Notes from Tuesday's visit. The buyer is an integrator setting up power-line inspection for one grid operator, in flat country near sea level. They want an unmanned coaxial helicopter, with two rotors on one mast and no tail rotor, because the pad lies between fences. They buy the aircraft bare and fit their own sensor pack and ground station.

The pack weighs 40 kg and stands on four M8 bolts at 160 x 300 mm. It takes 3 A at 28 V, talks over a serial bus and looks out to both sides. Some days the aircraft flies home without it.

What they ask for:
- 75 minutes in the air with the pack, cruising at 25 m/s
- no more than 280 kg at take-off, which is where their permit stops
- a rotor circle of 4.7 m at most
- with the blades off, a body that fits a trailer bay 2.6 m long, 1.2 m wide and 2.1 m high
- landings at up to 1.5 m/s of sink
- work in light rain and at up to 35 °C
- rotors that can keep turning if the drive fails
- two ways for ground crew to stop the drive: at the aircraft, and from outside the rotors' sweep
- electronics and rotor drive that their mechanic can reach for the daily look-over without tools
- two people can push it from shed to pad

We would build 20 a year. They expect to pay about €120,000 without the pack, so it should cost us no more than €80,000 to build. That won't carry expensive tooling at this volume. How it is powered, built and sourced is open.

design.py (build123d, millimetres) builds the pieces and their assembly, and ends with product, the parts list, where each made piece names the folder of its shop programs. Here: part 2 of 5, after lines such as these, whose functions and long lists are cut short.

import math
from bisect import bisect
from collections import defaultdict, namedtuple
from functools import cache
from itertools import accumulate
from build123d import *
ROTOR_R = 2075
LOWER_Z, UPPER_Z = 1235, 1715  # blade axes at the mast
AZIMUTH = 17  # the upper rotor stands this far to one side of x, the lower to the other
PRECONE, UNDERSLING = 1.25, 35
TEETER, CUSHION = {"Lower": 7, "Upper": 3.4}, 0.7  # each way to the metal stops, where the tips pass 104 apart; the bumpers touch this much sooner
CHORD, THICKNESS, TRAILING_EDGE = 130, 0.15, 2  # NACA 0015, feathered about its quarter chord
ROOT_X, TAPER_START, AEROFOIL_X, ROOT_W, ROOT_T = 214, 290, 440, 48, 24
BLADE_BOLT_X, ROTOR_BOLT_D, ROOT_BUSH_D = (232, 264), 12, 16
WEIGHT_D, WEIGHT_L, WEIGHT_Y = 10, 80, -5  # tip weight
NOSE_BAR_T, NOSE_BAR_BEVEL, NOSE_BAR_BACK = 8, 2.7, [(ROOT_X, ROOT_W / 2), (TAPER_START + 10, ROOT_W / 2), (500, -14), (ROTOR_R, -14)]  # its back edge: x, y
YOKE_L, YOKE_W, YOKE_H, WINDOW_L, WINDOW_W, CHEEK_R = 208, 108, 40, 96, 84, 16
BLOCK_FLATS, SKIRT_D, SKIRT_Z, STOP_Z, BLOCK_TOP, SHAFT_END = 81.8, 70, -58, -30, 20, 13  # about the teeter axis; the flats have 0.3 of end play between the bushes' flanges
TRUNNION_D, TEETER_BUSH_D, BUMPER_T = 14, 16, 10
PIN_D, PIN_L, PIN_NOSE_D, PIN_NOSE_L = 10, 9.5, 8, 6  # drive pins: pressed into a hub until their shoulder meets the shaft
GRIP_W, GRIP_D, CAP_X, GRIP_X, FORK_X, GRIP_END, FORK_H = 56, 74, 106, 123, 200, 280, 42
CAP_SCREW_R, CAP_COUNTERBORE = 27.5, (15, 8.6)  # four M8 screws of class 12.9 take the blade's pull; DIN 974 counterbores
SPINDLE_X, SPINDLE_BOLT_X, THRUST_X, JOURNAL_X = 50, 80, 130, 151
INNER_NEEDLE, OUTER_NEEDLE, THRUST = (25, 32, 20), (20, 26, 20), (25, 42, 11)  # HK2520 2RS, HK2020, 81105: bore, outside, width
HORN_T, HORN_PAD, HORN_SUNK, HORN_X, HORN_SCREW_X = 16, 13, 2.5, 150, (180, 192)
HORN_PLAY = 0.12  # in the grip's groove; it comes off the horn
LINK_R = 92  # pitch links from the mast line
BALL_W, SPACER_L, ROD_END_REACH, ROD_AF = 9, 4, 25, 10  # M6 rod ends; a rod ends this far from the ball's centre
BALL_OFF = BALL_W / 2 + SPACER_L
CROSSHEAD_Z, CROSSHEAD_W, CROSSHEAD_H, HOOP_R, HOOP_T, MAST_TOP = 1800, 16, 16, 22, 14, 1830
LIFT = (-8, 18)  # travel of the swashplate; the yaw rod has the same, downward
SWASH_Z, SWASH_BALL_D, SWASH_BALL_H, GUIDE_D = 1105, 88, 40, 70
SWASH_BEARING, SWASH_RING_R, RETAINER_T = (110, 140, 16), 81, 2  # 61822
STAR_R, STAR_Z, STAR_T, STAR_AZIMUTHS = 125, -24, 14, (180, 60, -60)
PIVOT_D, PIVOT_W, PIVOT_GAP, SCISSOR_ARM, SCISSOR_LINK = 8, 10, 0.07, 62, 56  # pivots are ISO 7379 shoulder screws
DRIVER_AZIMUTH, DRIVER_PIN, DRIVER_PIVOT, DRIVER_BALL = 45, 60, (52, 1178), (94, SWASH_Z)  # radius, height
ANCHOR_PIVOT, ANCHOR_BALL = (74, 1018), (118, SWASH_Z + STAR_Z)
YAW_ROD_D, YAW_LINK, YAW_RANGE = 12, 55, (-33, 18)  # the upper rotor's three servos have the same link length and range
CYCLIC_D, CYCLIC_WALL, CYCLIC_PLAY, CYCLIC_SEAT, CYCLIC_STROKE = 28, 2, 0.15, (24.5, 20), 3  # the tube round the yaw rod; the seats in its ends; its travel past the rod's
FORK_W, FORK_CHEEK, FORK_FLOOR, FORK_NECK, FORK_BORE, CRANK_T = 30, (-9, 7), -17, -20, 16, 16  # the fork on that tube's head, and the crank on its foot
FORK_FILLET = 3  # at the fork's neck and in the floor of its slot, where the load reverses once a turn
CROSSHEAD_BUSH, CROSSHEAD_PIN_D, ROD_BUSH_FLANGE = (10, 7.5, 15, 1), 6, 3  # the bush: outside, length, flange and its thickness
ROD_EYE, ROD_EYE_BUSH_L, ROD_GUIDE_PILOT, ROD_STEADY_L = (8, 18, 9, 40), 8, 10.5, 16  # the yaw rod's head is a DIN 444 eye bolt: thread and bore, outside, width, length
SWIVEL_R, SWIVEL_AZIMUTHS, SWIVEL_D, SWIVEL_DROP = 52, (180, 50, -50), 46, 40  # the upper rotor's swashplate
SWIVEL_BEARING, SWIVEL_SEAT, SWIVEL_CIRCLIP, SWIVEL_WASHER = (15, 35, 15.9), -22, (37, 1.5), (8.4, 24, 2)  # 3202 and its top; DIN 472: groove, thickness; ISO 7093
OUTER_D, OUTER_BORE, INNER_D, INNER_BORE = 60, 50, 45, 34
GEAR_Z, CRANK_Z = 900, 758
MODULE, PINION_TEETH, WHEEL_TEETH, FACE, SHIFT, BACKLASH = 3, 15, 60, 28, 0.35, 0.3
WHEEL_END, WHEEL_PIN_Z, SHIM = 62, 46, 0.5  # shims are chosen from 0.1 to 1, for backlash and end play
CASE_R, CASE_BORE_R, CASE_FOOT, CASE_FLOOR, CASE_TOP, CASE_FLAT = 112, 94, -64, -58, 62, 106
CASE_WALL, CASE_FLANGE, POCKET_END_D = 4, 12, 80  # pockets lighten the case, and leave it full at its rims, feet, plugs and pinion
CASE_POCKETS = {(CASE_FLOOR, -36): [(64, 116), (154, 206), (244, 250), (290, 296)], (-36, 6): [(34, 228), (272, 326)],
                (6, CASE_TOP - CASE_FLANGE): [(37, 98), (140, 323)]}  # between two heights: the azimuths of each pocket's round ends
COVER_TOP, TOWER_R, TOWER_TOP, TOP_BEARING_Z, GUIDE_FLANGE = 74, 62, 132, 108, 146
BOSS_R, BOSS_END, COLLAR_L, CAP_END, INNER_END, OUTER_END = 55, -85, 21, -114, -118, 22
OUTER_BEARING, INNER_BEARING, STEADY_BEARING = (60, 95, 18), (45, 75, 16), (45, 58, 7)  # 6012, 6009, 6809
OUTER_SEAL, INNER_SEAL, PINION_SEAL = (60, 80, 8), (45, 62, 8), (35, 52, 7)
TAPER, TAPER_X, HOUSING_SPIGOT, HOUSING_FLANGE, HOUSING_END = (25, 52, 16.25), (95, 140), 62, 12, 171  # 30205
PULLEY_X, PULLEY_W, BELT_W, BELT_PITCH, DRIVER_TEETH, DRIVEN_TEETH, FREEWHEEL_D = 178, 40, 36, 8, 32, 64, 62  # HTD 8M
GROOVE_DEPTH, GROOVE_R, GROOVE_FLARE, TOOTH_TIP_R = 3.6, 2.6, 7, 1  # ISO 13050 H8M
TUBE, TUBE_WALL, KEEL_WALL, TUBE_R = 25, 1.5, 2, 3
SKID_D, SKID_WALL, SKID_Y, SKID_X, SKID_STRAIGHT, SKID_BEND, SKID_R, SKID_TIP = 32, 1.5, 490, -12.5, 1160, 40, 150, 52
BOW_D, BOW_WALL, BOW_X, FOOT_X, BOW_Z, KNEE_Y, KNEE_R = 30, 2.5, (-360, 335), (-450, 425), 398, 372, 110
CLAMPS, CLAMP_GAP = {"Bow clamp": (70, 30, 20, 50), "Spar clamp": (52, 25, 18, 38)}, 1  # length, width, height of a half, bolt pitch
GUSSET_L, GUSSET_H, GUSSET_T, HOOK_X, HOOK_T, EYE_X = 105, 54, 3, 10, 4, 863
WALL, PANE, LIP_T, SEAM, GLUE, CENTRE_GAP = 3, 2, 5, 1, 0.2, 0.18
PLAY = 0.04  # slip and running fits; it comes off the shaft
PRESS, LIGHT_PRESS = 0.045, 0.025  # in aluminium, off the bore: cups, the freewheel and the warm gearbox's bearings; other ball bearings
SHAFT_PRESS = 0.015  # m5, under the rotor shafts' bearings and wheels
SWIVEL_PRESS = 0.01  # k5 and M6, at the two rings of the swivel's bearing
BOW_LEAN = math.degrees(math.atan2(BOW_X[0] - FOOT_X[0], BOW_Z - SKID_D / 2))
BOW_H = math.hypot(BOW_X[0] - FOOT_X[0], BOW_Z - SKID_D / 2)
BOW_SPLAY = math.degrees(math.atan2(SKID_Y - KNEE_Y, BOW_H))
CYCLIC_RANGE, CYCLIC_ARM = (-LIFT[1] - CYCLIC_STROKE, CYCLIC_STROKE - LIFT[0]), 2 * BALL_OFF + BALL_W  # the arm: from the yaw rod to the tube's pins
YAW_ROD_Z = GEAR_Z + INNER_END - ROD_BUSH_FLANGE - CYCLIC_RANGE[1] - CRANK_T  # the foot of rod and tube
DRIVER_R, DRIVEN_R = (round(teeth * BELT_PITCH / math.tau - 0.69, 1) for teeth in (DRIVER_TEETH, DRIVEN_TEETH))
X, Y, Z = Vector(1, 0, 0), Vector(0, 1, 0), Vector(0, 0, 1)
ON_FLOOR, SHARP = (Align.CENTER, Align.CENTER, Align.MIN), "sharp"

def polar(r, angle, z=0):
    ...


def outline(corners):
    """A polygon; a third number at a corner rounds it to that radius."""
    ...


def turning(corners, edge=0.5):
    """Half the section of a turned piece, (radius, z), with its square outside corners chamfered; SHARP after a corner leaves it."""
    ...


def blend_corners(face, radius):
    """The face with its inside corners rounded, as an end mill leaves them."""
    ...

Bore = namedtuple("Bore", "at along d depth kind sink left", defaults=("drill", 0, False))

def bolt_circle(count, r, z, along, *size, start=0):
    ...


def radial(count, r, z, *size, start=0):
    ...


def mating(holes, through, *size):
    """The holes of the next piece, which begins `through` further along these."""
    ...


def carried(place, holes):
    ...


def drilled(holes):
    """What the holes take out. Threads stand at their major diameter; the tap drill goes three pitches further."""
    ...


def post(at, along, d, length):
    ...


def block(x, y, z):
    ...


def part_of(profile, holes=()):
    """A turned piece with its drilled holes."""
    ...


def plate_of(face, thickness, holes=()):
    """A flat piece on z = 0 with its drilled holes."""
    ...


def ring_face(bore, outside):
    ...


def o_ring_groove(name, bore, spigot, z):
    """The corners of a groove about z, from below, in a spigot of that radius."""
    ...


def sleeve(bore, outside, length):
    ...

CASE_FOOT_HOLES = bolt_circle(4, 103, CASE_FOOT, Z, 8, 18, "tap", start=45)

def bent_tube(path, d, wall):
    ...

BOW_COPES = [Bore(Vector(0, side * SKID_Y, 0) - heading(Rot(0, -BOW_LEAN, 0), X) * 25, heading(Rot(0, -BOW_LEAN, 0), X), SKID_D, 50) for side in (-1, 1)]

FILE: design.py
def bow_path():
    return FilletPolyline((0, -SKID_Y, 0), (0, -KNEE_Y, BOW_H), (0, KNEE_Y, BOW_H), (0, SKID_Y, 0), radius=KNEE_R).wire()


@cache
def make_bow():
    path = bow_path()
    with BuildPart() as bow:
        add(bent_tube(path, BOW_D, BOW_WALL))
        add(drilled(BOW_COPES), mode=Mode.SUBTRACT)
    return bow.part


GUSSET_ANGLE = 90 + math.degrees(math.asin(math.sin(math.radians(BOW_LEAN)) * math.cos(math.radians(BOW_SPLAY))))


@cache
def make_gusset():
    """In the plane of leg and skid, from where their axes meet."""
    leg = polar(1, GUSSET_ANGLE)
    corner = Vector((BOW_D / 2 + SKID_D / 2 * leg.X) / leg.Y, SKID_D / 2)
    points = [corner + X * 9, corner + X * GUSSET_L, corner + X * GUSSET_L + Y * 5, corner + leg * GUSSET_H + X * 6, corner + leg * GUSSET_H, corner + leg * 9]
    with BuildPart() as gusset:
        with BuildSketch():
            add(outline([(p.X, p.Y) for p in points]))
            for x, y, d in ((15, 21, 25), (43, 15, 17), (66, 11, 10)):
                with Locations(corner + (x, y)):
                    Circle(d / 2, mode=Mode.SUBTRACT)
        extrude(amount=GUSSET_T)
    return gusset.part


@cache
def make_wheel_hook():
    """Takes the axle of a ground-handling wheel."""
    shape = outline([(-30, 0), (30, 0), (30, 9, 4), (-6, 13, 8), (-6, 37, 8), (14, 37, 3), (14, 50, 6), (-19, 50, 14), (-19, 14, 10), (-30, 7, 3)])
    return plate_of(shape, HOOK_T)


def clamp_holes(name):
    *_, height, pitch = CLAMPS[name]
    return [Bore((side * pitch / 2, 0, height), -Z, 6.6, height) for side in (-1, 1)]


@cache
def make_clamp(name, tube):
    length, width, height, _ = CLAMPS[name]
    with BuildPart() as clamp:
        Box(length, width, height, align=ON_FLOOR)
        add(post((0, -width, -CLAMP_GAP / 2), Y, tube, 2 * width), mode=Mode.SUBTRACT)
        add(drilled(clamp_holes(name)), mode=Mode.SUBTRACT)
    return clamp.part


@cache
def make_tube_plug():
    r, stem = SKID_D / 2, SKID_D / 2 - SKID_WALL + 0.3
    return part_of([(0, 5), (r - 4, 5), (r, 2), (r, 0), (stem, 0), (stem, -14), (r - 5, -14), (r - 5, 0), (0, 0)])


def make_tie_down_eye():
    """z = 0 is its collar, under the stinger."""
    with BuildPart() as eye:
        add(post((0, 0, TUBE + 11), -Z, 8, TUBE + 11))
        add(post((0, 0, 0), -Z, 15, 4))
        add(post((0, 0, 0), -Z, 11, 88))
        with Locations(Location((0, 0, -108), (90, 0, 0))):
            Torus(21, 5)
    return eye.part


# ---- Gearbox, about the point where the pinion's axis meets the mast line
COVER_HOLES = bolt_circle(8, 103, COVER_TOP, -Z, 6.6, COVER_TOP - CASE_TOP, start=22.5)
GUIDE_HOLES = bolt_circle(6, 55, GUIDE_FLANGE, -Z, 6.6, GUIDE_FLANGE - TOWER_TOP, start=30)
BOTTOM_CAP_HOLES = bolt_circle(4, 47, BOSS_END - 8, Z, 6.6, 8, start=45)
ANCHOR_HOLES = [Bore((ANCHOR_PIVOT[0], y, COVER_TOP + 8), -Z, 6.6, 8) for y in (-16, 16)]
HOUSING_HOLES = bolt_circle(4, 39, CASE_FLAT + HOUSING_FLANGE, -Z, 6.6, HOUSING_FLANGE, start=45)
ALONG_X = Rot(0, 90, 0)  # lays a piece's z along x
DRAIN_HOLE = Bore((0, -76, CASE_FOOT), Z, 12, CASE_FLOOR - CASE_FOOT, "tap through")
COVER_FOOT = CASE_TOP - 10
BREATHER_HOLE = Bore((0, -78, COVER_TOP), -Z, 12, COVER_TOP - COVER_FOOT, "tap through")
SIGHT_HOLE, PICKUP_HOLE, SUCTION_HOLE = (Bore(polar(CASE_R, a, z), -polar(1, a), d, CASE_R - CASE_BORE_R + 1, "tap through") for a, z, d in ((-110, -20, 16), (120, 24, 12), (-90, -45, 12)))
HOUSING_R = 33
FEED_HOLE = Bore((TAPER_X[1] + 18, 0, HOUSING_R), -Z, 8, 8, "tap through")  # cooled oil enters behind the seal, and runs through both taper bearings onto the teeth
CASE_HOLES = [*CASE_FOOT_HOLES, *mating(COVER_HOLES, COVER_TOP - CASE_TOP, 6, 15, "tap"), *mating(BOTTOM_CAP_HOLES, 8, 6, 14, "tap"),
              *mating(carried(ALONG_X, HOUSING_HOLES), HOUSING_FLANGE, 6, 9.5, "tap"), DRAIN_HOLE, SIGHT_HOLE, PICKUP_HOLE, SUCTION_HOLE]
PLUGS = {"Drain plug": (DRAIN_HOLE, 9, 17, 7, 21, "magnetic drain plug"), "Breather": (BREATHER_HOLE, 10, 17, 18, 30, "gearbox breather"),
         "Sight glass": (SIGHT_HOLE, 12, 22, 7, 30, "oil sight glass"), "Speed pickup": (PICKUP_HOLE, 20.5, 17, 24, 40, "magnetic speed pickup"),
         "Suction union": (SUCTION_HOLE, 12, 17, 22, 26, "oil hose union"), "Feed union": (FEED_HOLE, 7, 12, 20, 10, "oil hose union")}  # hole, thread, across flats, height, grams
PINION_BORE = Bore((CASE_FLAT, 0, 0), -X, HOUSING_SPIGOT, 19, "ream")
POCKET_R = CASE_BORE_R + CASE_WALL + POCKET_END_D / 2


def gear_case_section():
    seat = (INNER_BEARING[1] - PRESS) / 2
    return turning([(34, CASE_FLOOR), (34, -WHEEL_END), (seat, -WHEEL_END), (seat, BOSS_END), (BOSS_R, BOSS_END), (BOSS_R, CASE_FOOT), (CASE_R, CASE_FOOT),
                    (CASE_R, CASE_TOP), (CASE_BORE_R, CASE_TOP), (CASE_BORE_R, CASE_FLOOR)])


def make_gear_case():
    with BuildPart() as case:
        revolve(gear_case_section(), axis=Axis.Z)
        split(bisect_by=Plane.YZ.offset(CASE_FLAT), keep=Keep.BOTTOM)
        for (low, high), spans in CASE_POCKETS.items():
            with BuildSketch(Plane.XY.offset(low)):
                for start, end in spans:
                    SlotArc(Edge.make_three_point_arc(*[polar(POCKET_R, a) for a in (start, (start + end) / 2, end)]), POCKET_END_D)
            extrude(amount=high - low, dir=Z, mode=Mode.SUBTRACT)
        add(drilled([PINION_BORE, *CASE_HOLES]), mode=Mode.SUBTRACT)
    return case.part


O_RING_AT = {"Cover O-ring": CASE_TOP - 5, "Cap O-ring": BOSS_END + 3.2, "Housing O-ring": CASE_FLAT - 5}
GEAR_COVER_HOLES = [*COVER_HOLES, *mating(GUIDE_HOLES, GUIDE_FLANGE - TOWER_TOP, 6, 13, "tap"), *mating(ANCHOR_HOLES, 8, 6, 14, "tap"), BREATHER_HOLE]


def make_gear_cover():
    seat, land, spigot = (OUTER_BEARING[1] - PRESS) / 2, WHEEL_END + OUTER_BEARING[2], CASE_BORE_R - 0.06
    groove = o_ring_groove("Cover O-ring", 2 * CASE_BORE_R, spigot, O_RING_AT["Cover O-ring"])
    return part_of([(43, land), (seat, land), (seat, CASE_TOP), (68, CASE_TOP), (68, COVER_FOOT), (spigot, COVER_FOOT), *groove, (spigot, CASE_TOP), (CASE_R, CASE_TOP), (CASE_R, COVER_TOP), (TOWER_R, COVER_TOP), (TOWER_R, TOWER_TOP),
                    (seat, TOWER_TOP), (seat, TOP_BEARING_Z), (43, TOP_BEARING_Z)], GEAR_COVER_HOLES)


CIRCLIP_Z = SWASH_Z - GEAR_Z + SWASH_BALL_H / 2 + LIFT[1]


def make_swash_guide():
    """Closes the tower and holds its seal. The swash ball slides on it, between a shoulder and a circlip."""
    foot, stop, r, bore = TOP_BEARING_Z + OUTER_BEARING[2], SWASH_Z - GEAR_Z - SWASH_BALL_H / 2 + LIFT[0], GUIDE_D / 2 - PLAY, OUTER_D / 2 + 1
    spigot, seal, groove = (OUTER_BEARING[1] - PRESS - PLAY) / 2, OUTER_SEAL[1] / 2, GUIDE_D / 2 - 1.5
    return part_of([(43, foot), (spigot, foot), (spigot, TOWER_TOP), (TOWER_R, TOWER_TOP), (TOWER_R, GUIDE_FLANGE), (38, GUIDE_FLANGE), (38, stop), (r, stop), (r, CIRCLIP_Z),
                    (groove, CIRCLIP_Z), (groove, CIRCLIP_Z + 2.65), (r, CIRCLIP_Z + 2.65), (r, CIRCLIP_Z + 7), (bore, CIRCLIP_Z + 7), (bore, TOWER_TOP + OUTER_SEAL[2]),
                    (seal, TOWER_TOP + OUTER_SEAL[2]), (seal, TOWER_TOP), (43, TOWER_TOP)], GUIDE_HOLES)


def make_bottom_cap():
    spigot, top, seal = (INNER_BEARING[1] - PRESS - PLAY) / 2, -WHEEL_END - INNER_BEARING[2], INNER_SEAL[1] / 2
    groove = o_ring_groove("Cap O-ring", INNER_BEARING[1], spigot, O_RING_AT["Cap O-ring"])
    return part_of([(33.5, top), (spigot, top), *groove[::-1], (spigot, BOSS_END), (BOSS_R, BOSS_END), (BOSS_R, BOSS_END - 8), (39, BOSS_END - 8), (39, CAP_END), (25, CAP_END), (25, CAP_END + 4),
                    (seal, CAP_END + 4), (seal, CAP_END + 12), (33.5, CAP_END + 12)], BOTTOM_CAP_HOLES)


PINION_HOUSING_HOLES = HOUSING_HOLES + carried(ALONG_X.inverse(), [FEED_HOLE])


def make_pinion_housing():
    """Its z is the pinion's axis."""
    seat, spigot, start, land = (TAPER[1] - PRESS) / 2, HOUSING_SPIGOT / 2 - PLAY / 2, TAPER_X[0] - 1, TAPER_X[0] + TAPER[2]
    groove, back = o_ring_groove("Housing O-ring", HOUSING_SPIGOT, spigot, O_RING_AT["Housing O-ring"]), CASE_FLAT + HOUSING_FLANGE
    return part_of([(seat, start), (spigot, start), *groove, (spigot, CASE_FLAT), (46, CASE_FLAT), (46, back), (HOUSING_R, back), (HOUSING_R, HOUSING_END), (seat, HOUSING_END),
                    (seat, TAPER_X[1]), (22, TAPER_X[1]), (22, land), (seat, land)], PINION_HOUSING_HOLES)


SEAL_SLEEVE = (TAPER[0] + PLAY, PINION_SEAL[0], PULLEY_X - TAPER_X[1] - TAPER[2])  # bore, outside, length


def make_seal_sleeve(stock=0):
    """The pinion's seal runs on it: hardened and plunge-ground, to DIN 3760."""
    bore, outside, length = SEAL_SLEEVE
    return part_of(sleeve(bore - 2 * stock, outside + 2 * stock, length))


def pin_seats(count, r, z, bore, start=45):
    """For drive pins, in a hub of that radius and bore."""
    return radial(count, r, z, PIN_D, r - bore / 2 + 1, "ream", PIN_D + 1, start=start)


def shaft_holes(count, tube, z, d=PIN_NOSE_D, start=45):
    """For drive pins or trunnions, through the wall of a rotor shaft."""
    return radial(count, tube[0] / 2, z, d, (tube[0] - tube[1]) / 2 + 2, "ream", start=start)


def head_holes(tube, top):
    return shaft_holes(2, tube, top - SHAFT_END, TRUNNION_D, 90) + shaft_holes(2, tube, top - SHAFT_END - UNDERSLING, start=90)


PIN_PULL_HOLE = Bore((0, 0, PIN_L), -Z, 4, 5, "tap")


def drive_pin_section():
    r, nose = PIN_D / 2 + SHAFT_PRESS, (PIN_NOSE_D - PLAY) / 2
    return turning([(0, -PIN_NOSE_L), (nose, -PIN_NOSE_L), (nose, 0), (r, 0), (r, PIN_L), (0, PIN_L)])


@cache
def make_drive_pin():
    """z = 0 is its shoulder. The thread is for a puller."""
    with BuildPart() as pin:
        revolve(drive_pin_section(), axis=Axis.Z)
        add(drilled([PIN_PULL_HOLE]), mode=Mode.SUBTRACT)
    return pin.part


OUTER_TUBE, INNER_TUBE = (OUTER_D, OUTER_BORE), (INNER_D, INNER_BORE)
COLLAR_TOP, COLLAR_Z, COLLAR_R = -WHEEL_END - INNER_BEARING[2] - SHIM, BOSS_END - PIN_D / 2 - 0.5, 32  # its pins go in under the case
OUTER_TOP, INNER_TOP = (z + UNDERSLING + SHAFT_END - GEAR_Z for z in (LOWER_Z, UPPER_Z))
STEADY_Z, OUTER_SHOULDER = OUTER_TOP + 3, TOP_BEARING_Z + OUTER_BEARING[2] + SHIM
OUTER_SHAFT_HOLES = [*shaft_holes(4, OUTER_TUBE, WHEEL_PIN_Z), *head_holes(OUTER_TUBE, OUTER_TOP), *shaft_holes(1, OUTER_TUBE, DRIVER_PIVOT[1] - GEAR_Z, start=DRIVER_AZIMUTH + DRIVER_PIN)]
INNER_SHAFT_HOLES = [*shaft_holes(4, INNER_TUBE, -WHEEL_PIN_Z), *head_holes(INNER_TUBE, INNER_TOP), *shaft_holes(2, INNER_TUBE, COLLAR_Z)]
COLLAR_HOLES = pin_seats(2, COLLAR_R, COLLAR_Z, INNER_D)
MAST_FOOT, LEAD_IN = STEADY_Z + 8, (0.3, 2)  # above this the mast is a slip fit in thin red primer, so that the steady bearing passes over it; depth and length
BUSH_SEAT, BUSH_SEAT_L = INNER_BORE + 0.5, 22  # ground into both ends


def outer_shaft_section(stock=0):
    seat, r, bore, collar = (OUTER_D + SHAFT_PRESS) / 2 + stock, (OUTER_D - PLAY) / 2, OUTER_BORE / 2, OUTER_D / 2 + 4
    return turning([(bore, OUTER_END, SHARP), (seat - stock - LEAD_IN[0], OUTER_END), (seat, OUTER_END + LEAD_IN[1] * (1 + stock / LEAD_IN[0])), (seat, OUTER_SHOULDER), (collar, OUTER_SHOULDER),
                    (collar, TOWER_TOP - 1), (r, TOWER_TOP - 1), (r, OUTER_TOP), (bore, OUTER_TOP, SHARP)])


def make_outer_shaft():
    with BuildPart() as shaft:
        revolve(outer_shaft_section(), axis=Axis.Z)
        add(drilled(OUTER_SHAFT_HOLES), mode=Mode.SUBTRACT)
    return shaft.part


def make_bearing_spacer():
    """Between the inner rings of the outer shaft's bearings."""
    return part_of(sleeve(OUTER_D + 0.2, OUTER_D + 8, TOP_BEARING_Z - WHEEL_END - OUTER_BEARING[2]))


def inner_shaft_profile():
    seat, slip, (depth, lead) = (INNER_D + SHAFT_PRESS) / 2, (INNER_D - PLAY) / 2, LEAD_IN
    return [(slip - depth, INNER_END), (slip, INNER_END + depth), (slip, COLLAR_TOP - lead), (seat, COLLAR_TOP), (seat, MAST_FOOT), (slip, MAST_FOOT + lead),
            (slip, INNER_TOP - depth), (slip - depth, INNER_TOP)]

def make_inner_shaft():
    """Too long for the lathe: a drawn tube, sawn and ground."""
    top, foot = INNER_TOP - BUSH_SEAT_L, INNER_END + BUSH_SEAT_L
    stretches = [(BUSH_SEAT, INNER_TOP, top), (INNER_BORE, top, foot), (BUSH_SEAT, foot, INNER_END)]
    return part_of(inner_shaft_profile() + [(d / 2, z, SHARP) for d, *ends in stretches for z in ends], INNER_SHAFT_HOLES)


def make_shaft_collar():
    """Hangs the upper rotor's lift under the bottom bearing."""
    r, top = INNER_D / 2 + PLAY / 2, COLLAR_TOP
    return part_of([(r, top), (26.5, top), (26.5, top - 1), (COLLAR_R, top - 1), (COLLAR_R, top - COLLAR_L), (r, top - COLLAR_L)], COLLAR_HOLES)


def bevel_teeth(teeth, mate, shift, phase):
    """A straight bevel gear with its apex at the origin: the points of its rim (inner root and tip, outer tip and root), and its tooth gaps."""
    cone, reach, angle = math.atan2(teeth, mate), MODULE * math.hypot(teeth, mate) / 2, math.radians(20)
    back, tip, root = reach * math.tan(cone), MODULE * (1 + shift), -MODULE * (1.25 - shift)
    pitch_line = Vector(math.sin(cone), 0, math.cos(cone))

    def on_back_cone(height, turn=0):
        r = (back + height) * math.cos(cone)
        return Vector(r * math.cos(turn), r * math.sin(turn), reach * math.cos(cone) - height * math.sin(cone))

    def flank(height, side, size):
        pressure = math.acos(min(back * math.cos(angle) / (back + height), 1))
        half = (MODULE * (math.pi / 4 - shift * math.tan(angle)) + BACKLASH / 4) / back + math.tan(pressure) - pressure - math.tan(angle) + angle
        point = on_back_cone(height, side * half / math.cos(cone))
        return point * (size * reach / point.dot(pitch_line))

    def gap(size):
        low = max(root + 0.8, back * (math.cos(angle) - 1) + 0.2)  # the involute begins here
        left, right = ([flank(h, side, size) for h in (root, low, (low + tip) / 2, tip + 1)] for side in (-1, 1))
        return Wire([Edge.make_line(*left[:2]), Edge.make_three_point_arc(*left[1:]), Edge.make_line(left[3], right[3]),
                     Edge.make_three_point_arc(*right[:0:-1]), Edge.make_line(right[1], right[0]), Edge.make_line(right[0], left[0])])

    inner = 1 - FACE / reach
    rim = [on_back_cone(root - 2) * inner, on_back_cone(tip) * inner, on_back_cone(tip), on_back_cone(root - 2)]
    tooth_gap = Solid.make_loft([gap(inner - 0.03), gap(1.03)], ruled=True)
    return [(p.X, p.Z) for p in rim], [Rot(0, 0, phase + 360 * k / teeth) * tooth_gap for k in range(teeth)]


TOOTH_ANGLE = 360 / WHEEL_TEETH
WHEEL_HUBS = {"Upper": (OUTER_D, 40, AZIMUTH % TOOTH_ANGLE), "Lower": (INNER_D, 32, (AZIMUTH - TOOTH_ANGLE / 2) % TOOTH_ANGLE)}  # bore, hub radius, angle of the first gap


def make_bevel_wheel(bore, hub, phase):
    (rim, gaps), end = bevel_teeth(WHEEL_TEETH, PINION_TEETH, -SHIFT, phase), WHEEL_END - SHIM
    with BuildPart() as wheel:
        revolve(turning([(bore / 2, rim[0][1]), *rim, (rim[3][0] - 6, 36), (hub, 36), (hub, end - 1), (bore / 2 + 4, end - 1), (bore / 2 + 4, end), (bore / 2, end)]), axis=Axis.Z)
        add(gaps, mode=Mode.SUBTRACT)
        add(drilled(pin_seats(4, hub, WHEEL_PIN_Z, bore)), mode=Mode.SUBTRACT)
    return wheel.part


KEY, KEYWAY_DEPTH = (8, 7, 28), 3.3  # DIN 6885 A: width, height, length; depth in the hub
PINION_THREAD = 23  # for a nut that sets the taper rollers, and a second that locks it


def keyway(r, z):
    """The key's room, on the +x side of a shaft of that radius, round z."""
    with BuildPart() as room:
        with BuildSketch(Plane((r - 4, 0, z), x_dir=Z, z_dir=X)):
            SlotOverall(KEY[2], KEY[0])
        extrude(amount=KEY[1])
    return room.part


def hub_keyway(r, start, end):
    return block((0, r + KEYWAY_DEPTH), (-KEY[0] / 2, KEY[0] / 2), (start, end))


def make_bevel_pinion():
    rim, gaps = bevel_teeth(PINION_TEETH, WHEEL_TEETH, SHIFT, 0)
    r, end = TAPER[0] / 2, PULLEY_X + PULLEY_W - 0.5
    with BuildPart() as pinion:
        revolve(turning([(0, rim[0][1]), *rim, (16, rim[3][1]), (16, TAPER_X[0] - SHIM), (r, TAPER_X[0] - SHIM), (r, end), (10, end), (10, end + PINION_THREAD), (0, end + PINION_THREAD)]), axis=Axis.Z)
        add([*gaps, keyway(r, PULLEY_X + PULLEY_W / 2)], mode=Mode.SUBTRACT)
    return pinion.part


def toothed(rim, teeth):
    """A timing pulley's outline: round-bottomed grooves whose flanks open outward to rounded tips."""
    centre = X * (rim - GROOVE_DEPTH + GROOVE_R)
    feet = [centre + polar(GROOVE_R, side * (90 + GROOVE_FLARE)) for side in (-1, 1)]
    mouths = [foot + polar(GROOVE_DEPTH, side * GROOVE_FLARE) for foot, side in zip(feet, (-1, 1))]
    groove = Face(Wire([Edge.make_three_point_arc(feet[0], centre - X * GROOVE_R, feet[1]), *Wire.make_polygon([feet[1], *mouths[::-1], feet[0]], close=False).edges()]))
    with BuildSketch() as wheel:
        Circle(rim)
        add([Rot(0, 0, 360 * k / teeth) * groove for k in range(teeth)], mode=Mode.SUBTRACT)
        fillet(wheel.vertices().filter_by(lambda corner: Vector(corner).length > rim - 0.01), TOOTH_TIP_R)
    return wheel.face()


PULLEY_HOLES = bolt_circle(8, 55, PULLEY_W, -Z, 32, PULLEY_W, start=22.5)
PULLEY_SEAT = (FREEWHEEL_D - PRESS) / 2  # pressed onto the freewheel, and keyed


def pulley_section(rim=DRIVEN_R + 0.3):
    return turning([(PULLEY_SEAT, 0), (72, 0), (73, 1), (rim, 1, SHARP), (rim, PULLEY_W - 1, SHARP), (73, PULLEY_W - 1), (72, PULLEY_W),
                    (FREEWHEEL_D / 2 - 3, PULLEY_W), (FREEWHEEL_D / 2 - 3, PULLEY_W - 3), (PULLEY_SEAT, PULLEY_W - 3)])


def make_driven_pulley():
    with BuildPart() as pulley:
        revolve(pulley_section(), axis=Axis.Z)
        extrude(toothed(DRIVEN_R, DRIVEN_TEETH), PULLEY_W, dir=Z, mode=Mode.INTERSECT)
        add([hub_keyway(FREEWHEEL_D / 2, 0, PULLEY_W), *drilled(PULLEY_HOLES)], mode=Mode.SUBTRACT)
    return pulley.part


def make_freewheel():
    r, outside = TAPER[0] / 2, FREEWHEEL_D / 2
    with BuildPart() as freewheel:
        revolve(turning([(r, 0), (outside, 0), (outside, PULLEY_W - 3), (18, PULLEY_W - 3), (18, PULLEY_W), (r, PULLEY_W)]), axis=Axis.Z)
        add([hub_keyway(r, 0, PULLEY_W), keyway(outside, PULLEY_W / 2)], mode=Mode.SUBTRACT)
    return freewheel.part


def make_belt():
    """Its z runs aft; the crank is at the origin and the pinion toward -x."""
    with BuildPart() as belt:
        with BuildSketch():
            for back, mode in ((2.6, Mode.ADD), (0, Mode.SUBTRACT)):
                span, small, large = GEAR_Z - CRANK_Z, DRIVER_R + back, DRIVEN_R + back
                slope = math.degrees(math.acos((large - small) / span))
                a, b = polar(small, slope), polar(large, slope) - X * span
                with BuildLine():
                    ThreePointArc((a.X, -a.Y), (small, 0), a)
                    Line(a, b)
                    ThreePointArc(b, (-span - large, 0), (b.X, -b.Y))
                    Line((b.X, -b.Y), (a.X, -a.Y))
                make_face(mode=mode)
        extrude(amount=BELT_W)
    return belt.part


# ---- Rotor heads. A blade's own frame has x along its feathering axis, from the mast line.
BLADE_FRAMES = [Rot(0, 0, a) * Rot(0, -PRECONE, 0) for a in (0, 180)]
SPINDLE_BOLT = Bore((SPINDLE_BOLT_X, GRIP_W / 2, 0), -Y, ROTOR_BOLT_D, GRIP_W, "ream", ROTOR_BOLT_D + 1)
SPINDLE_BORE = Bore((YOKE_L / 2, 0, 0), -X, INNER_NEEDLE[0], (YOKE_L - WINDOW_L) / 2 + 1, "ream", INNER_NEEDLE[0] + 2)
YOKE_HOLES = [Bore((0, YOKE_W / 2, UNDERSLING), -Y, TEETER_BUSH_D, YOKE_W, "ream"), *[hole for at in BLADE_FRAMES for hole in carried(at, [SPINDLE_BOLT, SPINDLE_BORE])],
              *radial(2, YOKE_W / 2, 0, PIN_D - 2, (YOKE_W - WINDOW_W) / 2, start=90)]  # the drive pins are seen through these last two, but can't pass them


@cache
def make_yoke():
    end, side, neck, top = YOKE_L / 2, YOKE_W / 2, GRIP_W / 2, YOKE_H / 2
    quarter = [(end, neck, 4), (66, neck, 7.5), (50, side, 8)]
    half = quarter + [(-x, y, r) for x, y, r in quarter[::-1]]
    apex = UNDERSLING + CHEEK_R / math.cos(math.radians(37))
    foot = (apex - top) / math.tan(math.radians(37))
    with BuildPart() as yoke:
        extrude(Pos(0, 0, -top) * outline(half + [(-x, -y, r) for x, y, r in half]), apex + top)
        cheek = outline([(-end - 1, -top), (end + 1, -top), (end + 1, top), (foot, top, 8), (0, apex, CHEEK_R), (-foot, top, 8), (-end - 1, top)])
        extrude(Plane.XZ * cheek, YOKE_W, both=True, mode=Mode.INTERSECT)
        add(block((-end, end), (-WINDOW_W / 2, WINDOW_W / 2), (top, apex)), mode=Mode.SUBTRACT)
        with BuildSketch():
            RectangleRounded(WINDOW_L, WINDOW_W, 8)
        extrude(amount=top, both=True, mode=Mode.SUBTRACT)
        add(drilled(YOKE_HOLES), mode=Mode.SUBTRACT)
    return yoke.part


HOOP_HOLES = [Bore((x, 0, BLOCK_TOP + 8), -Z, 6.6, 8) for x in (-32, 32)]


SHAFTS = {"Lower": OUTER_TUBE, "Upper": INNER_TUBE}
BLOCK_TOPS = {"Lower": SHAFT_END + STEADY_Z - OUTER_TOP + STEADY_BEARING[2] + 1, "Upper": BLOCK_TOP}


def window_reach(angle, z):
    """From the mast line to the end of the yoke's window at that height, with the yoke tilted toward it."""
    return (WINDOW_L / 2 + z * math.sin(math.radians(angle))) / math.cos(math.radians(angle))


def keeper_holes(name):
    return bolt_circle(2, (BLOCK_FLATS + SHAFTS[name][0]) / 4, BLOCK_TOPS[name], -Z, 4, BLOCK_TOPS[name] - TRUNNION_D / 2 + 0.5, "tap through", 9.1, start=90)


def block_pin_seats(name):
    return pin_seats(2, BLOCK_FLATS / 2, -UNDERSLING, SHAFTS[name][0], 90)


def teeter_block_holes(name):
    trunnions = radial(2, BLOCK_FLATS / 2, 0, TRUNNION_D, (BLOCK_FLATS - SHAFTS[name][0]) / 2 + 2, "ream", TRUNNION_D + 1, start=90)
    return trunnions + block_pin_seats(name) + keeper_holes(name) + mating(HOOP_HOLES, 8, 6, 14, "tap") * (name == "Upper")


def teeter_block_section(name):
    r, seat, top, land = SHAFTS[name][0] / 2, (STEADY_BEARING[1] - LIGHT_PRESS) / 2, BLOCK_TOPS[name], SHAFT_END + STEADY_Z - OUTER_TOP
    cone = [(window_reach(TEETER[name], z), z) for z in (SKIRT_Z + BUMPER_T, STOP_Z)]
    outside = [(r, SKIRT_Z), (SKIRT_D / 2, SKIRT_Z), (SKIRT_D / 2, SKIRT_Z + BUMPER_T), *cone, (cone[1][0], top)]
    lid = [(CYCLIC_D / 2 + FORK_FILLET, top), (CYCLIC_D / 2 + FORK_FILLET, SHAFT_END + 3.2, SHARP), (19, SHAFT_END + 3.2), (19, SHAFT_END)]
    recess = [(seat, top), (seat, land), (26.5, land), (26.5, SHAFT_END)]
    return turning(outside + (lid if name == "Upper" else recess) + [(r, SHAFT_END)])


def make_teeter_block(name):
    """About the teeter axis. Its cone is the teeter stop. The lower block also holds the bearing that steadies the inner shaft."""
    with BuildPart() as teeter_block:
        revolve(teeter_block_section(name), axis=Axis.Z)
        Box(WINDOW_L, BLOCK_FLATS, -4 * SKIRT_Z, mode=Mode.INTERSECT)
        add(drilled(teeter_block_holes(name)), mode=Mode.SUBTRACT)
    return teeter_block.part


TRUNNION_HEAD, TRUNNION_AF = YOKE_W / 2 + 0.3, 17


def trunnion_section(name):
    r, tip = (TRUNNION_D - PLAY) / 2, SHAFTS[name][1] / 2 + 0.5
    return turning([(0, tip), (r, tip), (r, TRUNNION_HEAD), (11, TRUNNION_HEAD), (11, TRUNNION_HEAD + 7), (0, TRUNNION_HEAD + 7)])


def trunnion_hole(name):
    return Bore((TRUNNION_D / 2, 0, keeper_holes(name)[0].at.Y), -X, 4.1, TRUNNION_D)


@cache
def make_trunnion(name):
    """A plain pin through yoke, block and the shaft's wall; its z counts from the mast line. A keeper screw crosses it, so it can neither turn nor back out."""
    with BuildPart() as trunnion:
        revolve(trunnion_section(name), axis=Axis.Z)
        with BuildSketch(Plane.XY.offset(TRUNNION_HEAD + 2)):
            Circle(12)
            RegularPolygon(TRUNNION_AF / 2, 6, major_radius=False, mode=Mode.SUBTRACT)
        extrude(amount=6, mode=Mode.SUBTRACT)
        add(drilled([trunnion_hole(name)]), mode=Mode.SUBTRACT)
    return trunnion.part


def make_bumper(name):
    """Cushions the yoke before it meets the block's cone."""
    rim = round(2 * window_reach(TEETER[name] - CUSHION, SKIRT_Z), 1)
    return plate_of((ring_face(SKIRT_D + 0.1, rim) & Rectangle(WINDOW_L, BLOCK_FLATS)).face(), BUMPER_T)


def make_rain_collar():
    """Stretched onto the mast over the steady bearing."""
    return plate_of(ring_face(INNER_D - 1, STEADY_BEARING[1] + 6), 5)


# Spindle, grip and cap are turned: their z is the feathering axis, and their -x is up.
COLLAR_X, SPINDLE_FILLET = THRUST_X + THRUST[2], 0.6
SPINDLE_HOLES, SPINDLE_SLOT = [Bore((0, INNER_NEEDLE[0] / 2, SPINDLE_BOLT_X), -Y, ROTOR_BOLT_D, INNER_NEEDLE[0], "ream", ROTOR_BOLT_D + 2)], (4, 1.5)  # a driver in the slot lines the hole up
SPINDLE_SEATS = [(INNER_NEEDLE[0] - PLAY, SPINDLE_X, COLLAR_X), (OUTER_NEEDLE[0] - PLAY, JOURNAL_X - 2, JOURNAL_X + 21)]  # diameter, from, to
GRIP_CAP_COUNTERBORES = bolt_circle(4, CAP_SCREW_R, CAP_X, Z, *CAP_COUNTERBORE, start=45)
GRIP_CAP_HOLES = mating(GRIP_CAP_COUNTERBORES, CAP_COUNTERBORE[1], 9, GRIP_X - CAP_X - CAP_COUNTERBORE[1])
BLADE_HOLES = [Bore((x, 0, FORK_H / 2), -Z, ROTOR_BOLT_D, FORK_H, "ream", ROTOR_BOLT_D + 1) for x in BLADE_BOLT_X]
HORN_SEAT = HORN_SUNK - GRIP_W / 2  # the floor of the groove in which the horn lies, and which takes its torque
HORN_HOLES = [Bore((x, HORN_SEAT - HORN_PAD, 0), Y, 6.6, HORN_PAD) for x in HORN_SCREW_X]
HORN_BALL_HOLE = Bore((BALL_OFF, -LINK_R, 0), X, 6, 14, "tap")
NIPPLE_HOLE = Bore((COLLAR_X + 4, GRIP_W / 2, 0), -Y, 6, (GRIP_W - THRUST[1]) / 2 + 0.5, "tap through")
GRIP_HOLES = mating(GRIP_CAP_COUNTERBORES, GRIP_X - CAP_X, 8, 19, "tap") + carried(ALONG_X.inverse(), [*BLADE_HOLES, *mating(HORN_HOLES, HORN_PAD, 6, 14, "tap"), NIPPLE_HOLE])


def spindle_section(stock=0):
    (shank, start, collar), (journal, step, end) = [(d / 2 + stock, *ends) for d, *ends in SPINDLE_SEATS]
    section = turning([(0, start), (shank, start), (shank, collar), (18, collar), (18, step), (journal, step), (journal, end), (0, end)])
    return section.fillet_2d(SPINDLE_FILLET, [section.vertices().sort_by_distance(corner)[0] for corner in ((shank, 0, collar), (journal, 0, step))])


@cache
def make_spindle():
    with BuildPart() as spindle:
        revolve(spindle_section(), axis=Axis.Z)
        add(drilled(SPINDLE_HOLES), mode=Mode.SUBTRACT)
        with Locations((0, 0, SPINDLE_X)):
            Box(SPINDLE_SLOT[0], GRIP_W, 2 * SPINDLE_SLOT[1], mode=Mode.SUBTRACT)
    return spindle.part


def grip_cap_section():
    spigot, seat, shoulder = (THRUST[1] - PLAY) / 2, (INNER_NEEDLE[1] - PRESS) / 2, CAP_X + 1 + INNER_NEEDLE[2]
    return turning([(seat, CAP_X), (GRIP_D / 2, CAP_X), (GRIP_D / 2, GRIP_X), (spigot, GRIP_X), (spigot, THRUST_X), (13.5, THRUST_X), (13.5, shoulder), (seat, shoulder)])


@cache
def make_grip_cap():
    with BuildPart() as cap:
        revolve(grip_cap_section(), axis=Axis.Z)
        Box(GRIP_W, GRIP_W, 2 * GRIP_END, mode=Mode.INTERSECT)
        add(drilled(GRIP_CAP_COUNTERBORES), mode=Mode.SUBTRACT)
        add(drilled(GRIP_CAP_HOLES), mode=Mode.SUBTRACT)
    return cap.part


GRIP_SHOULDER, GRIP_FLOOR, GRIP_PILOT = JOURNAL_X + OUTER_NEEDLE[2], JOURNAL_X + 23, 22


def grip_section():
    room, seat, step = THRUST[1] / 2, (OUTER_NEEDLE[1] - PRESS) / 2, JOURNAL_X - 1.8
    return turning([(room, GRIP_X), (GRIP_D / 2, GRIP_X), (GRIP_D / 2, GRIP_END), (0, GRIP_END), (0, GRIP_FLOOR), (GRIP_PILOT / 2, GRIP_FLOOR),
                    (GRIP_PILOT / 2, GRIP_SHOULDER, SHARP), (seat, GRIP_SHOULDER), (seat, step), (room, step)])


@cache
def make_grip():
    body, cheek, slot = GRIP_W / 2, FORK_H / 2, ROOT_T / 2 + 0.05
    side = [(body, GRIP_X - 1), (body, FORK_X + 4), (cheek, FORK_X + 16, 10), (cheek, GRIP_END + 1), (slot + 1.5, GRIP_END + 1), (slot, GRIP_END - 2), (slot, FORK_X, 8)]
    with BuildPart() as grip:
        revolve(grip_section(), axis=Axis.Z)
        extrude(Plane.XZ * outline(side + [(-x, *rest) for x, *rest in side[::-1]]), GRIP_W / 2, both=True, mode=Mode.INTERSECT)
        add([block((-HORN_T / 2, HORN_T / 2), (-GRIP_W, HORN_SEAT), (GRIP_X, GRIP_END)), *drilled(GRIP_HOLES)], mode=Mode.SUBTRACT)
    return grip.part


@cache
def make_pitch_horn():
    back = HORN_SEAT - HORN_PAD
    shape = outline([(FORK_X - 1, HORN_SEAT), (HORN_X, HORN_SEAT), (42, 8 - LINK_R, 12), (BALL_OFF, 8 - LINK_R), (BALL_OFF, -8 - LINK_R), (46, -8 - LINK_R, 28), (166, back, 12), (FORK_X - 1, back)])
    with BuildPart() as horn:
        extrude(shape, (HORN_T - HORN_PLAY) / 2, both=True)
        add(drilled([*HORN_HOLES, HORN_BALL_HOLE]), mode=Mode.SUBTRACT)
    return horn.part


def aerofoil(count=24):
    """The upper side from the nose (toward -y) to the trailing edge."""
    points = []
    for k in range(count + 1):
        s = 0.001 + 0.999 * (1 - math.cos(math.pi / 2 * k / count))
        half = 5 * THICKNESS * (0.2969 * math.sqrt(s) - 0.126 * s - 0.3516 * s ** 2 + 0.2843 * s ** 3 - 0.1036 * s ** 4)
        points.append((CHORD * (s - 0.25), CHORD * half + s * TRAILING_EDGE / 2))
    return points


def blade_section(x, side):
    upper, lower = ([Vector(x, y, way * z) for y, z in side] for way in (1, -1))
    curves = [Edge.make_spline(points, parameters=list(range(len(points)))) for points in (upper, lower[::-1])]
    return Face(Wire([curves[0], Edge.make_line(upper[-1], lower[-1]), curves[1], Edge.make_line(lower[0], upper[0])]))


def root_side():
    return [(ROOT_W * (y / CHORD - 0.25), ROOT_T / 2) for y, _ in [(-CHORD / 4, 0), *aerofoil()[1:]]]


BUSH_HOLES = [Bore((x, 0, ROOT_T / 2), -Z, ROOT_BUSH_D, ROOT_T) for x in BLADE_BOLT_X]
NOSE_BAR_HOLES, NOSE_BAR_EDGE, SLOT_CUTTER_D = [Bore((x, 0, NOSE_BAR_T), -Z, ROOT_BUSH_D, NOSE_BAR_T, "ream") for x in BLADE_BOLT_X], 0.3 - CHORD / 4, 125
WEIGHT_HOLE = Bore((ROTOR_R, WEIGHT_Y, 0), -X, WEIGHT_D + 0.1, WEIGHT_L, "blind")


def nose_bar_face(gap=0):
    """With a gap, the slot that it is glued into."""
    back = [(x, y + gap, *[SLOT_CUTTER_D / 2] * (k == 1)) for k, (x, y) in enumerate(NOSE_BAR_BACK)]
    root, nose = -ROOT_W / 2 - 10 * gap, NOSE_BAR_EDGE - 10 * gap
    return outline([*back, (ROTOR_R, nose), (AEROFOIL_X, nose), (TAPER_START, root), (ROOT_X, root)])


@cache
def make_nose_bar():
    """Balances the blade at 24% of its chord, and carries its pull of 26 kN to the bushes, which lie on the middle of its root."""
    with BuildPart() as bar:
        add(plate_of(nose_bar_face(), NOSE_BAR_T, NOSE_BAR_HOLES))
        with BuildSketch(Plane.YZ):  # the leading edge's bevels
            with Locations((NOSE_BAR_EDGE, 0), (NOSE_BAR_EDGE, NOSE_BAR_T)):
                RegularPolygon(NOSE_BAR_BEVEL, 4)
        extrude(amount=ROTOR_R, mode=Mode.SUBTRACT)
    return bar.part


@cache
def make_blade():
    """Its section is symmetric, so turned over it serves the other rotor."""
    with BuildPart() as blade:
        stations = [(ROOT_X, root_side()), (TAPER_START, root_side()), (AEROFOIL_X, aerofoil()), (ROTOR_R, aerofoil())]
        loft([blade_section(x, side) for x, side in stations], ruled=True)
        extrude(nose_bar_face(GLUE / 2), (NOSE_BAR_T + GLUE) / 2, both=True, mode=Mode.SUBTRACT)
        add(drilled([*BUSH_HOLES, WEIGHT_HOLE]), mode=Mode.SUBTRACT)
    return blade.part


@cache
def make_root_bush():
    return part_of(sleeve(ROTOR_BOLT_D, ROOT_BUSH_D - PLAY, ROOT_T))


@cache
def make_tip_weight():
    return plate_of(Circle(WEIGHT_D / 2), WEIGHT_L)


# ---- Upper rotor's controls. Its swashplate, the swivel, hangs under the gearbox. The yaw rod and the cyclic tube run up the inner shaft,
# and make a parallelogram with the swivel's hub and the crosshead: the crosshead follows the swivel's lift and its tilt.
CROSSHEAD_PIN_HOLE = Bore((CROSSHEAD_W / 2, 0, 0), -X, CROSSHEAD_PIN_D, CROSSHEAD_W, "ream")
CROSSHEAD_BUSH_HOLE = Bore((CROSSHEAD_W / 2, CYCLIC_ARM, 0), -X, CROSSHEAD_BUSH[0], CROSSHEAD_W, "ream")
CROSSHEAD_BALL_HOLES = radial(2, LINK_R - BALL_OFF, 0, 6, 14, "tap", start=90)
CROSSHEAD_HOLES = [CROSSHEAD_PIN_HOLE, CROSSHEAD_BUSH_HOLE, *CROSSHEAD_BALL_HOLES]
YAW_ROD_L, CYCLIC_L, FORK_END = CROSSHEAD_Z - ROD_END_REACH - YAW_ROD_Z, CROSSHEAD_Z + FORK_NECK - YAW_ROD_Z, CYCLIC_ARM + 9
YAW_ROD_HOLES = [Bore((0, 0, 0), Z, 6, 13, "tap"), Bore((0, 0, YAW_ROD_L), -Z, ROD_EYE[0], 18, "tap")]


def make_crosshead():
    """It rocks in the cyclic fork. The yaw rod's eye is pinned in its window."""
    half = [(CROSSHEAD_W / 2, FORK_END), (6, LINK_R - BALL_OFF), (-6, LINK_R - BALL_OFF), (-CROSSHEAD_W / 2, FORK_END)]
    with BuildPart() as crosshead:
        with BuildSketch():
            add(outline(half + [(-x, -y) for x, y in half]))
            RectangleRounded(ROD_EYE[2] + 0.2, 26, 3.2, mode=Mode.SUBTRACT)
        extrude(amount=CROSSHEAD_H / 2, both=True)
        add(drilled(CROSSHEAD_HOLES), mode=Mode.SUBTRACT)
    return crosshead.part


def make_hoop():
    """About the teeter axis. Its slot turns the cyclic fork with the rotor."""
    axis, corner = UPPER_Z + UNDERSLING, 3.2
    top, slot, roof = MAST_TOP - axis, FORK_W / 2 + 2 * PLAY, CROSSHEAD_Z + FORK_CHEEK[1] + CYCLIC_RANGE[1] + corner - axis
    side = [(slot, roof, corner), (slot, BLOCK_TOP), (40, BLOCK_TOP), (40, BLOCK_TOP + 8), (HOOP_R, BLOCK_TOP + 8, 4), (HOOP_R, top, HOOP_R - 1)]
    with BuildPart() as hoop:
        extrude(Plane.XZ * outline(side + [(-x, *rest) for x, *rest in side[::-1]]), HOOP_T / 2, both=True)
        add(drilled(HOOP_HOLES), mode=Mode.SUBTRACT)
    return hoop.part


def make_yaw_rod():
    return plate_of(Circle(YAW_ROD_D / 2), YAW_ROD_L, YAW_ROD_HOLES)


@cache
def make_rod_bush():
    r, bore = BUSH_SEAT / 2 + LIGHT_PRESS, CYCLIC_D / 2
    return part_of([(bore, -20), (r, -20), (r, 0), (18.8, 0), (18.8, ROD_BUSH_FLANGE), (bore, ROD_BUSH_FLANGE)])


CYCLIC_TUBE = (CYCLIC_D - CYCLIC_PLAY, CYCLIC_D - 2 * CYCLIC_WALL)
CYCLIC_TUBE_HOLES = shaft_holes(1, CYCLIC_TUBE, CRANK_T / 2, start=0)


def make_cyclic_tube():
    """Of the yaw rod's kind of steel, so that warmth doesn't tilt the crosshead."""
    (outside, bore), (seat, depth) = CYCLIC_TUBE, CYCLIC_SEAT
    stretches = [(outside, 0, CYCLIC_L), (seat, CYCLIC_L, CYCLIC_L - depth), (bore, CYCLIC_L - depth, depth), (seat, depth, 0)]
    return part_of([(d / 2, z, SHARP) for d, *ends in stretches for z in ends], CYCLIC_TUBE_HOLES)


FORK_HOLE, FORK_GAP = Bore((FORK_W / 2, CYCLIC_ARM, 0), -X, PIVOT_D, FORK_W, "ream"), CROSSHEAD_W + 2 * CROSSHEAD_BUSH[3] + 0.3


def cyclic_fork_section():
    bore, spigot, neck, rim, (low, top), foot = FORK_BORE / 2, CYCLIC_SEAT[0] / 2 - 0.05, CYCLIC_D / 2 - 0.25, FORK_END + 4, FORK_CHEEK, FORK_NECK - CYCLIC_SEAT[1] + 1
    section = turning([(bore, foot, SHARP), (spigot, foot), (spigot, FORK_NECK), (neck, FORK_NECK, SHARP), (neck, low), (rim, low, SHARP), (rim, top, SHARP), (bore, top, SHARP)])
    return section.fillet_2d(FORK_FILLET, [section.vertices().sort_by_distance((neck, 0, low))[0]])


def make_cyclic_fork():
    """About the crosshead's middle. Its spigot is silver-brazed into the cyclic tube; its cheeks shut the crosshead's pin in."""
    with BuildPart() as fork:
        revolve(cyclic_fork_section(), axis=Axis.Z)
        plan = outline([(side * FORK_W / 2, y, 2) for side, y in ((1, -FORK_W / 2), (1, FORK_END), (-1, FORK_END), (-1, -FORK_W / 2))])
        extrude(plan, 2 * FORK_W, both=True, mode=Mode.INTERSECT)
        side = [(FORK_GAP / 2, FORK_FLOOR, FORK_FILLET), (FORK_GAP / 2, CROSSHEAD_H)]
        extrude(Plane.XZ * outline(side + [(-x, *rest) for x, *rest in side[::-1]]), FORK_END, both=True, mode=Mode.SUBTRACT)
        add(drilled([FORK_HOLE]), mode=Mode.SUBTRACT)
    return fork.part


CRANK_W, CRANK_BACK, CRANK_SLIT = 48, -28, 2
CRANK_SEAT = Bore((0, 0, CRANK_T), -Z, CYCLIC_TUBE[0] + PLAY / 2, CRANK_T)
CRANK_EYE_HOLE, CRANK_BOLT_HOLE = Bore((0, CYCLIC_ARM, CRANK_T), -Z, 6, CRANK_T, "tap through"), Bore((CRANK_W / 2, CRANK_BACK + 8, CRANK_T / 2), -X, 6.6, CRANK_W)
CRANK_PIN_SEATS = pin_seats(1, CRANK_W / 2, CRANK_T / 2, CYCLIC_TUBE[0], 0)


def cyclic_crank_blank():
    half = [(CRANK_W / 2, CRANK_BACK, 2), (CRANK_W / 2, 9, 3), (7, FORK_END - 2, 5)]
    return plate_of(outline(half + [(-x, *rest) for x, *rest in half[::-1]]), CRANK_T, [CRANK_SEAT, CRANK_EYE_HOLE])


def make_cyclic_crank():
    """A slit collar on the cyclic tube's foot. A drive pin sets it in line with the fork."""
    with BuildPart() as crank:
        add(cyclic_crank_blank())
        add([block((-CRANK_SLIT / 2, CRANK_SLIT / 2), (CRANK_BACK, 0), (0, CRANK_T)), *drilled([CRANK_BOLT_HOLE, *CRANK_PIN_SEATS])], mode=Mode.SUBTRACT)
    return crank.part


ROD_GUIDE_HOLES = radial(1, CYCLIC_SEAT[0] / 2, CRANK_T / 2, PIN_NOSE_D + 0.5, CYCLIC_SEAT[0] / 2 - 3)


def rod_guide_section():
    return turning(sleeve(ROD_GUIDE_PILOT, CYCLIC_SEAT[0] + LIGHT_PRESS, CRANK_T))


def make_rod_guide():
    """In the cyclic tube's foot. Its slot keeps the yaw rod in the parallelogram's plane."""
    with BuildPart() as guide:
        revolve(rod_guide_section(), axis=Axis.Z)
        with BuildSketch():
            SlotCenterToCenter(2, YAW_ROD_D + 0.1, rotation=90)
        extrude(amount=CRANK_T, mode=Mode.SUBTRACT)
        add(drilled(ROD_GUIDE_HOLES), mode=Mode.SUBTRACT)
    return guide.part


def make_rod_steady():
    """Pressed onto the middle of the yaw rod, it keeps the rod from bowing in the tube."""
    return part_of(sleeve(YAW_ROD_D - 0.1, CYCLIC_TUBE[1] - 0.6, ROD_STEADY_L))


HUB_FLAT, HUB_R, HUB_FLOOR, SWIVEL_FOOT = CYCLIC_ARM - BALL_OFF, 19, -12, SWIVEL_SEAT - SWIVEL_BEARING[2]
HUB_BOLT_HOLE, HUB_SCREW_HOLE = Bore((0, HUB_FLAT, 0), -Y, 6, 2 * HUB_FLAT, "ream"), Bore((0, 0, SWIVEL_FOOT + 0.4), Z, 8, HUB_FLOOR - SWIVEL_FOOT, "tap through")


def swivel_hub_section():
    stub, end = (SWIVEL_BEARING[0] + SWIVEL_PRESS) / 2, HUB_SCREW_HOLE.at[2]
    return turning([(0, end), (stub, end), (stub, SWIVEL_SEAT), (10.5, SWIVEL_SEAT), (10.5, SWIVEL_SEAT + 4), (HUB_R, SWIVEL_SEAT + 4), (HUB_R, 8), (0, 8)])


def make_swivel_hub():
    """About the yaw rod's lower ball, which lies between its lugs. One bolt carries this ball and the crank's, so the hub turns with the rotor and tilts every way."""
    side = [(HUB_FLAT, SWIVEL_FOOT), (HUB_FLAT, 9), (BALL_OFF, 9), (BALL_OFF, HUB_FLOOR, 5.5), (-BALL_OFF - 0.1, HUB_FLOOR, 5.5), (-BALL_OFF - 0.1, 9), (-HUB_FLAT, 9), (-HUB_FLAT, SWIVEL_FOOT)]
    with BuildPart() as hub:
        revolve(swivel_hub_section(), axis=Axis.Z)
        extrude(Plane.YZ * outline(side), HUB_R + 1, both=True, mode=Mode.INTERSECT)
        add(drilled([HUB_BOLT_HOLE, HUB_SCREW_HOLE]), mode=Mode.SUBTRACT)
    return hub.part


SWIVEL_HOLES = [Bore(polar(SWIVEL_R - BALL_OFF, a, -SWIVEL_DROP), -polar(1, a), 6, 14, "tap") for a in SWIVEL_AZIMUTHS]
SWIVEL_END, SWIVEL_STEP, SWIVEL_TOP = -SWIVEL_DROP - STAR_T / 2, STAR_T / 2 - SWIVEL_DROP, SWIVEL_SEAT + 3


def swivel_section():
    r, seat, groove, clip, rim = SWIVEL_D / 2, (SWIVEL_BEARING[1] - SWIVEL_PRESS) / 2, SWIVEL_CIRCLIP[0] / 2, SWIVEL_FOOT - SWIVEL_CIRCLIP[1] - 0.1, SWIVEL_R - BALL_OFF + 2
    return turning([(seat, SWIVEL_END), (rim, SWIVEL_END, SHARP), (rim, SWIVEL_STEP, SHARP), (r, SWIVEL_STEP), (r, SWIVEL_TOP), (15, SWIVEL_TOP, SHARP), (15, SWIVEL_SEAT), (seat, SWIVEL_SEAT),
                    (seat, SWIVEL_FOOT, SHARP), (groove, SWIVEL_FOOT), (groove, clip), (seat, clip, SHARP)])

def make_swivel():
    """About the yaw rod's lower ball. It stands still while the hub turns in its bearing; three servos lift and tilt it."""
    arms = [Rot(0, 0, a) * outline([(0, -14), (SWIVEL_R - BALL_OFF, -7), (SWIVEL_R - BALL_OFF, 7), (0, 14)]) for a in SWIVEL_AZIMUTHS]
    plan = blend_corners((Circle(SWIVEL_D / 2 + 1) + arms).face(), 8)
    with BuildPart() as swivel:
        revolve(swivel_section(), axis=Axis.Z)
        extrude(plan, 2 * SWIVEL_DROP, both=True, mode=Mode.INTERSECT)
        add(drilled(SWIVEL_HOLES), mode=Mode.SUBTRACT)
    return swivel.part


YAW_LINK_HOLES = [Bore((0, 0, PIVOT_W), -Z, PIVOT_D, PIVOT_W, "ream"), Bore((YAW_LINK - ROD_END_REACH, 0, PIVOT_W / 2), -X, 6, 13, "tap")]


def make_yaw_link():
    """Hinged on the yaw servo's arm, it also keeps the swivel from turning."""
    end = YAW_LINK - ROD_END_REACH
    return plate_of(outline([(-9, -9, 8.5), (end, -9), (end, 9), (-9, 9, 8.5)]), PIVOT_W, YAW_LINK_HOLES)


def pivot_holes(length):
    return [Bore((x, 0, PIVOT_W), -Z, PIVOT_D, PIVOT_W, "ream") for x in (0, length)]


@cache
def make_pivot_link(length):
    """A scissor arm."""
    return plate_of(Pos(length / 2, 0) * SlotCenterToCenter(length, 18), PIVOT_W, pivot_holes(length))


# ---- Swashplate, about the centre of its ball
SEAT_R, SEAT_H = SWASH_BALL_D / 2 + 0.05, 13
SWASH_SCREW_HOLES = bolt_circle(6, 49.5, SEAT_H, -Z, 4.5, SEAT_H, "drill", 9.1, start=30)
RETAINER_HOLES = bolt_circle(6, 75.5, SWASH_BEARING[2] / 2 + RETAINER_T, -Z, 4.5, RETAINER_T, start=15)
STAR_BALL_HOLES = [Bore(polar(STAR_R - BALL_OFF, a, STAR_Z), -polar(1, a), 6, 14, "tap") for a in STAR_AZIMUTHS]
STAR_HOLES = [*mating(SWASH_SCREW_HOLES, SEAT_H, 4, 9, "tap"), *STAR_BALL_HOLES, Bore((ANCHOR_BALL[0], -BALL_OFF, STAR_Z), -Y, 6, 14, "tap through")]
RING_BALL_HOLES = radial(2, LINK_R - BALL_OFF, 0, 6, 14, "tap through", start=90)
RING_HOLES = [*mating(RETAINER_HOLES, RETAINER_T, 4, 10, "tap"), *RING_BALL_HOLES, *carried(Rot(0, 0, DRIVER_AZIMUTH), [Bore((DRIVER_BALL[0], -BALL_OFF, 0), -Y, 6, 14, "tap through")])]


def ball_lug(reach):
    return outline([(0, -BALL_OFF), (reach + 8, -BALL_OFF, 2), (reach + 8, -BALL_OFF - 14, 2), (0, -BALL_OFF - 14)])


def make_swash_ball():
    with BuildPart() as ball:
        revolve(turning(sleeve(GUIDE_D, 2 * SWASH_BALL_D, SWASH_BALL_H)).moved(Pos(0, 0, -SWASH_BALL_H / 2)), axis=Axis.Z)
        Sphere(SWASH_BALL_D / 2, mode=Mode.INTERSECT)
    return ball.part


def star_blank():
    seat, low, high = SWASH_BEARING[0] / 2, STAR_Z - STAR_T / 2, STAR_Z + STAR_T / 2
    with BuildPart() as blank:
        revolve(turning([(41, 0), (seat, 0), (seat, -SWASH_BEARING[2] / 2), (seat + 4, -SWASH_BEARING[2] / 2), (seat + 4, high), (STAR_R + 5, high), (STAR_R + 5, low), (47, low), (41, 3 - SEAT_H)], 0), axis=Axis.Z)
        Sphere(SEAT_R, mode=Mode.SUBTRACT)
    return blank.part


def make_swash_star():
    arms = [Rot(0, 0, a) * outline([(0, -16), (STAR_R - BALL_OFF, -7), (STAR_R - BALL_OFF, 7), (0, 16)]) for a in STAR_AZIMUTHS]
    plan = blend_corners((Circle(62) + arms + ball_lug(ANCHOR_BALL[0])).face(), 8)
    with BuildPart() as star:
        add(star_blank())
        extrude(plan, -2 * STAR_Z, both=True, mode=Mode.INTERSECT)
        add(drilled(STAR_HOLES), mode=Mode.SUBTRACT)
    return star.part


def make_swash_clamp():
    """The upper half of the ball's seat; it also holds the bearing's inner ring."""
    seat, top = SWASH_BEARING[0] / 2, SWASH_BEARING[2] / 2
    with BuildPart() as clamp:
        revolve(turning([(42.5, 0), (seat, 0), (seat, top), (seat + 4, top), (seat + 4, SEAT_H), (42.5, SEAT_H)], 0.3), axis=Axis.Z)
        Sphere(SEAT_R, mode=Mode.SUBTRACT)
        add(drilled(SWASH_SCREW_HOLES), mode=Mode.SUBTRACT)
    return clamp.part


def swash_ring_section():
    seat, top = (SWASH_BEARING[1] - LIGHT_PRESS) / 2, SWASH_BEARING[2] / 2
    return turning([(seat, top), (106, top), (106, -top - 3), (seat - 4, -top - 3), (seat - 4, -top), (seat, -top)])
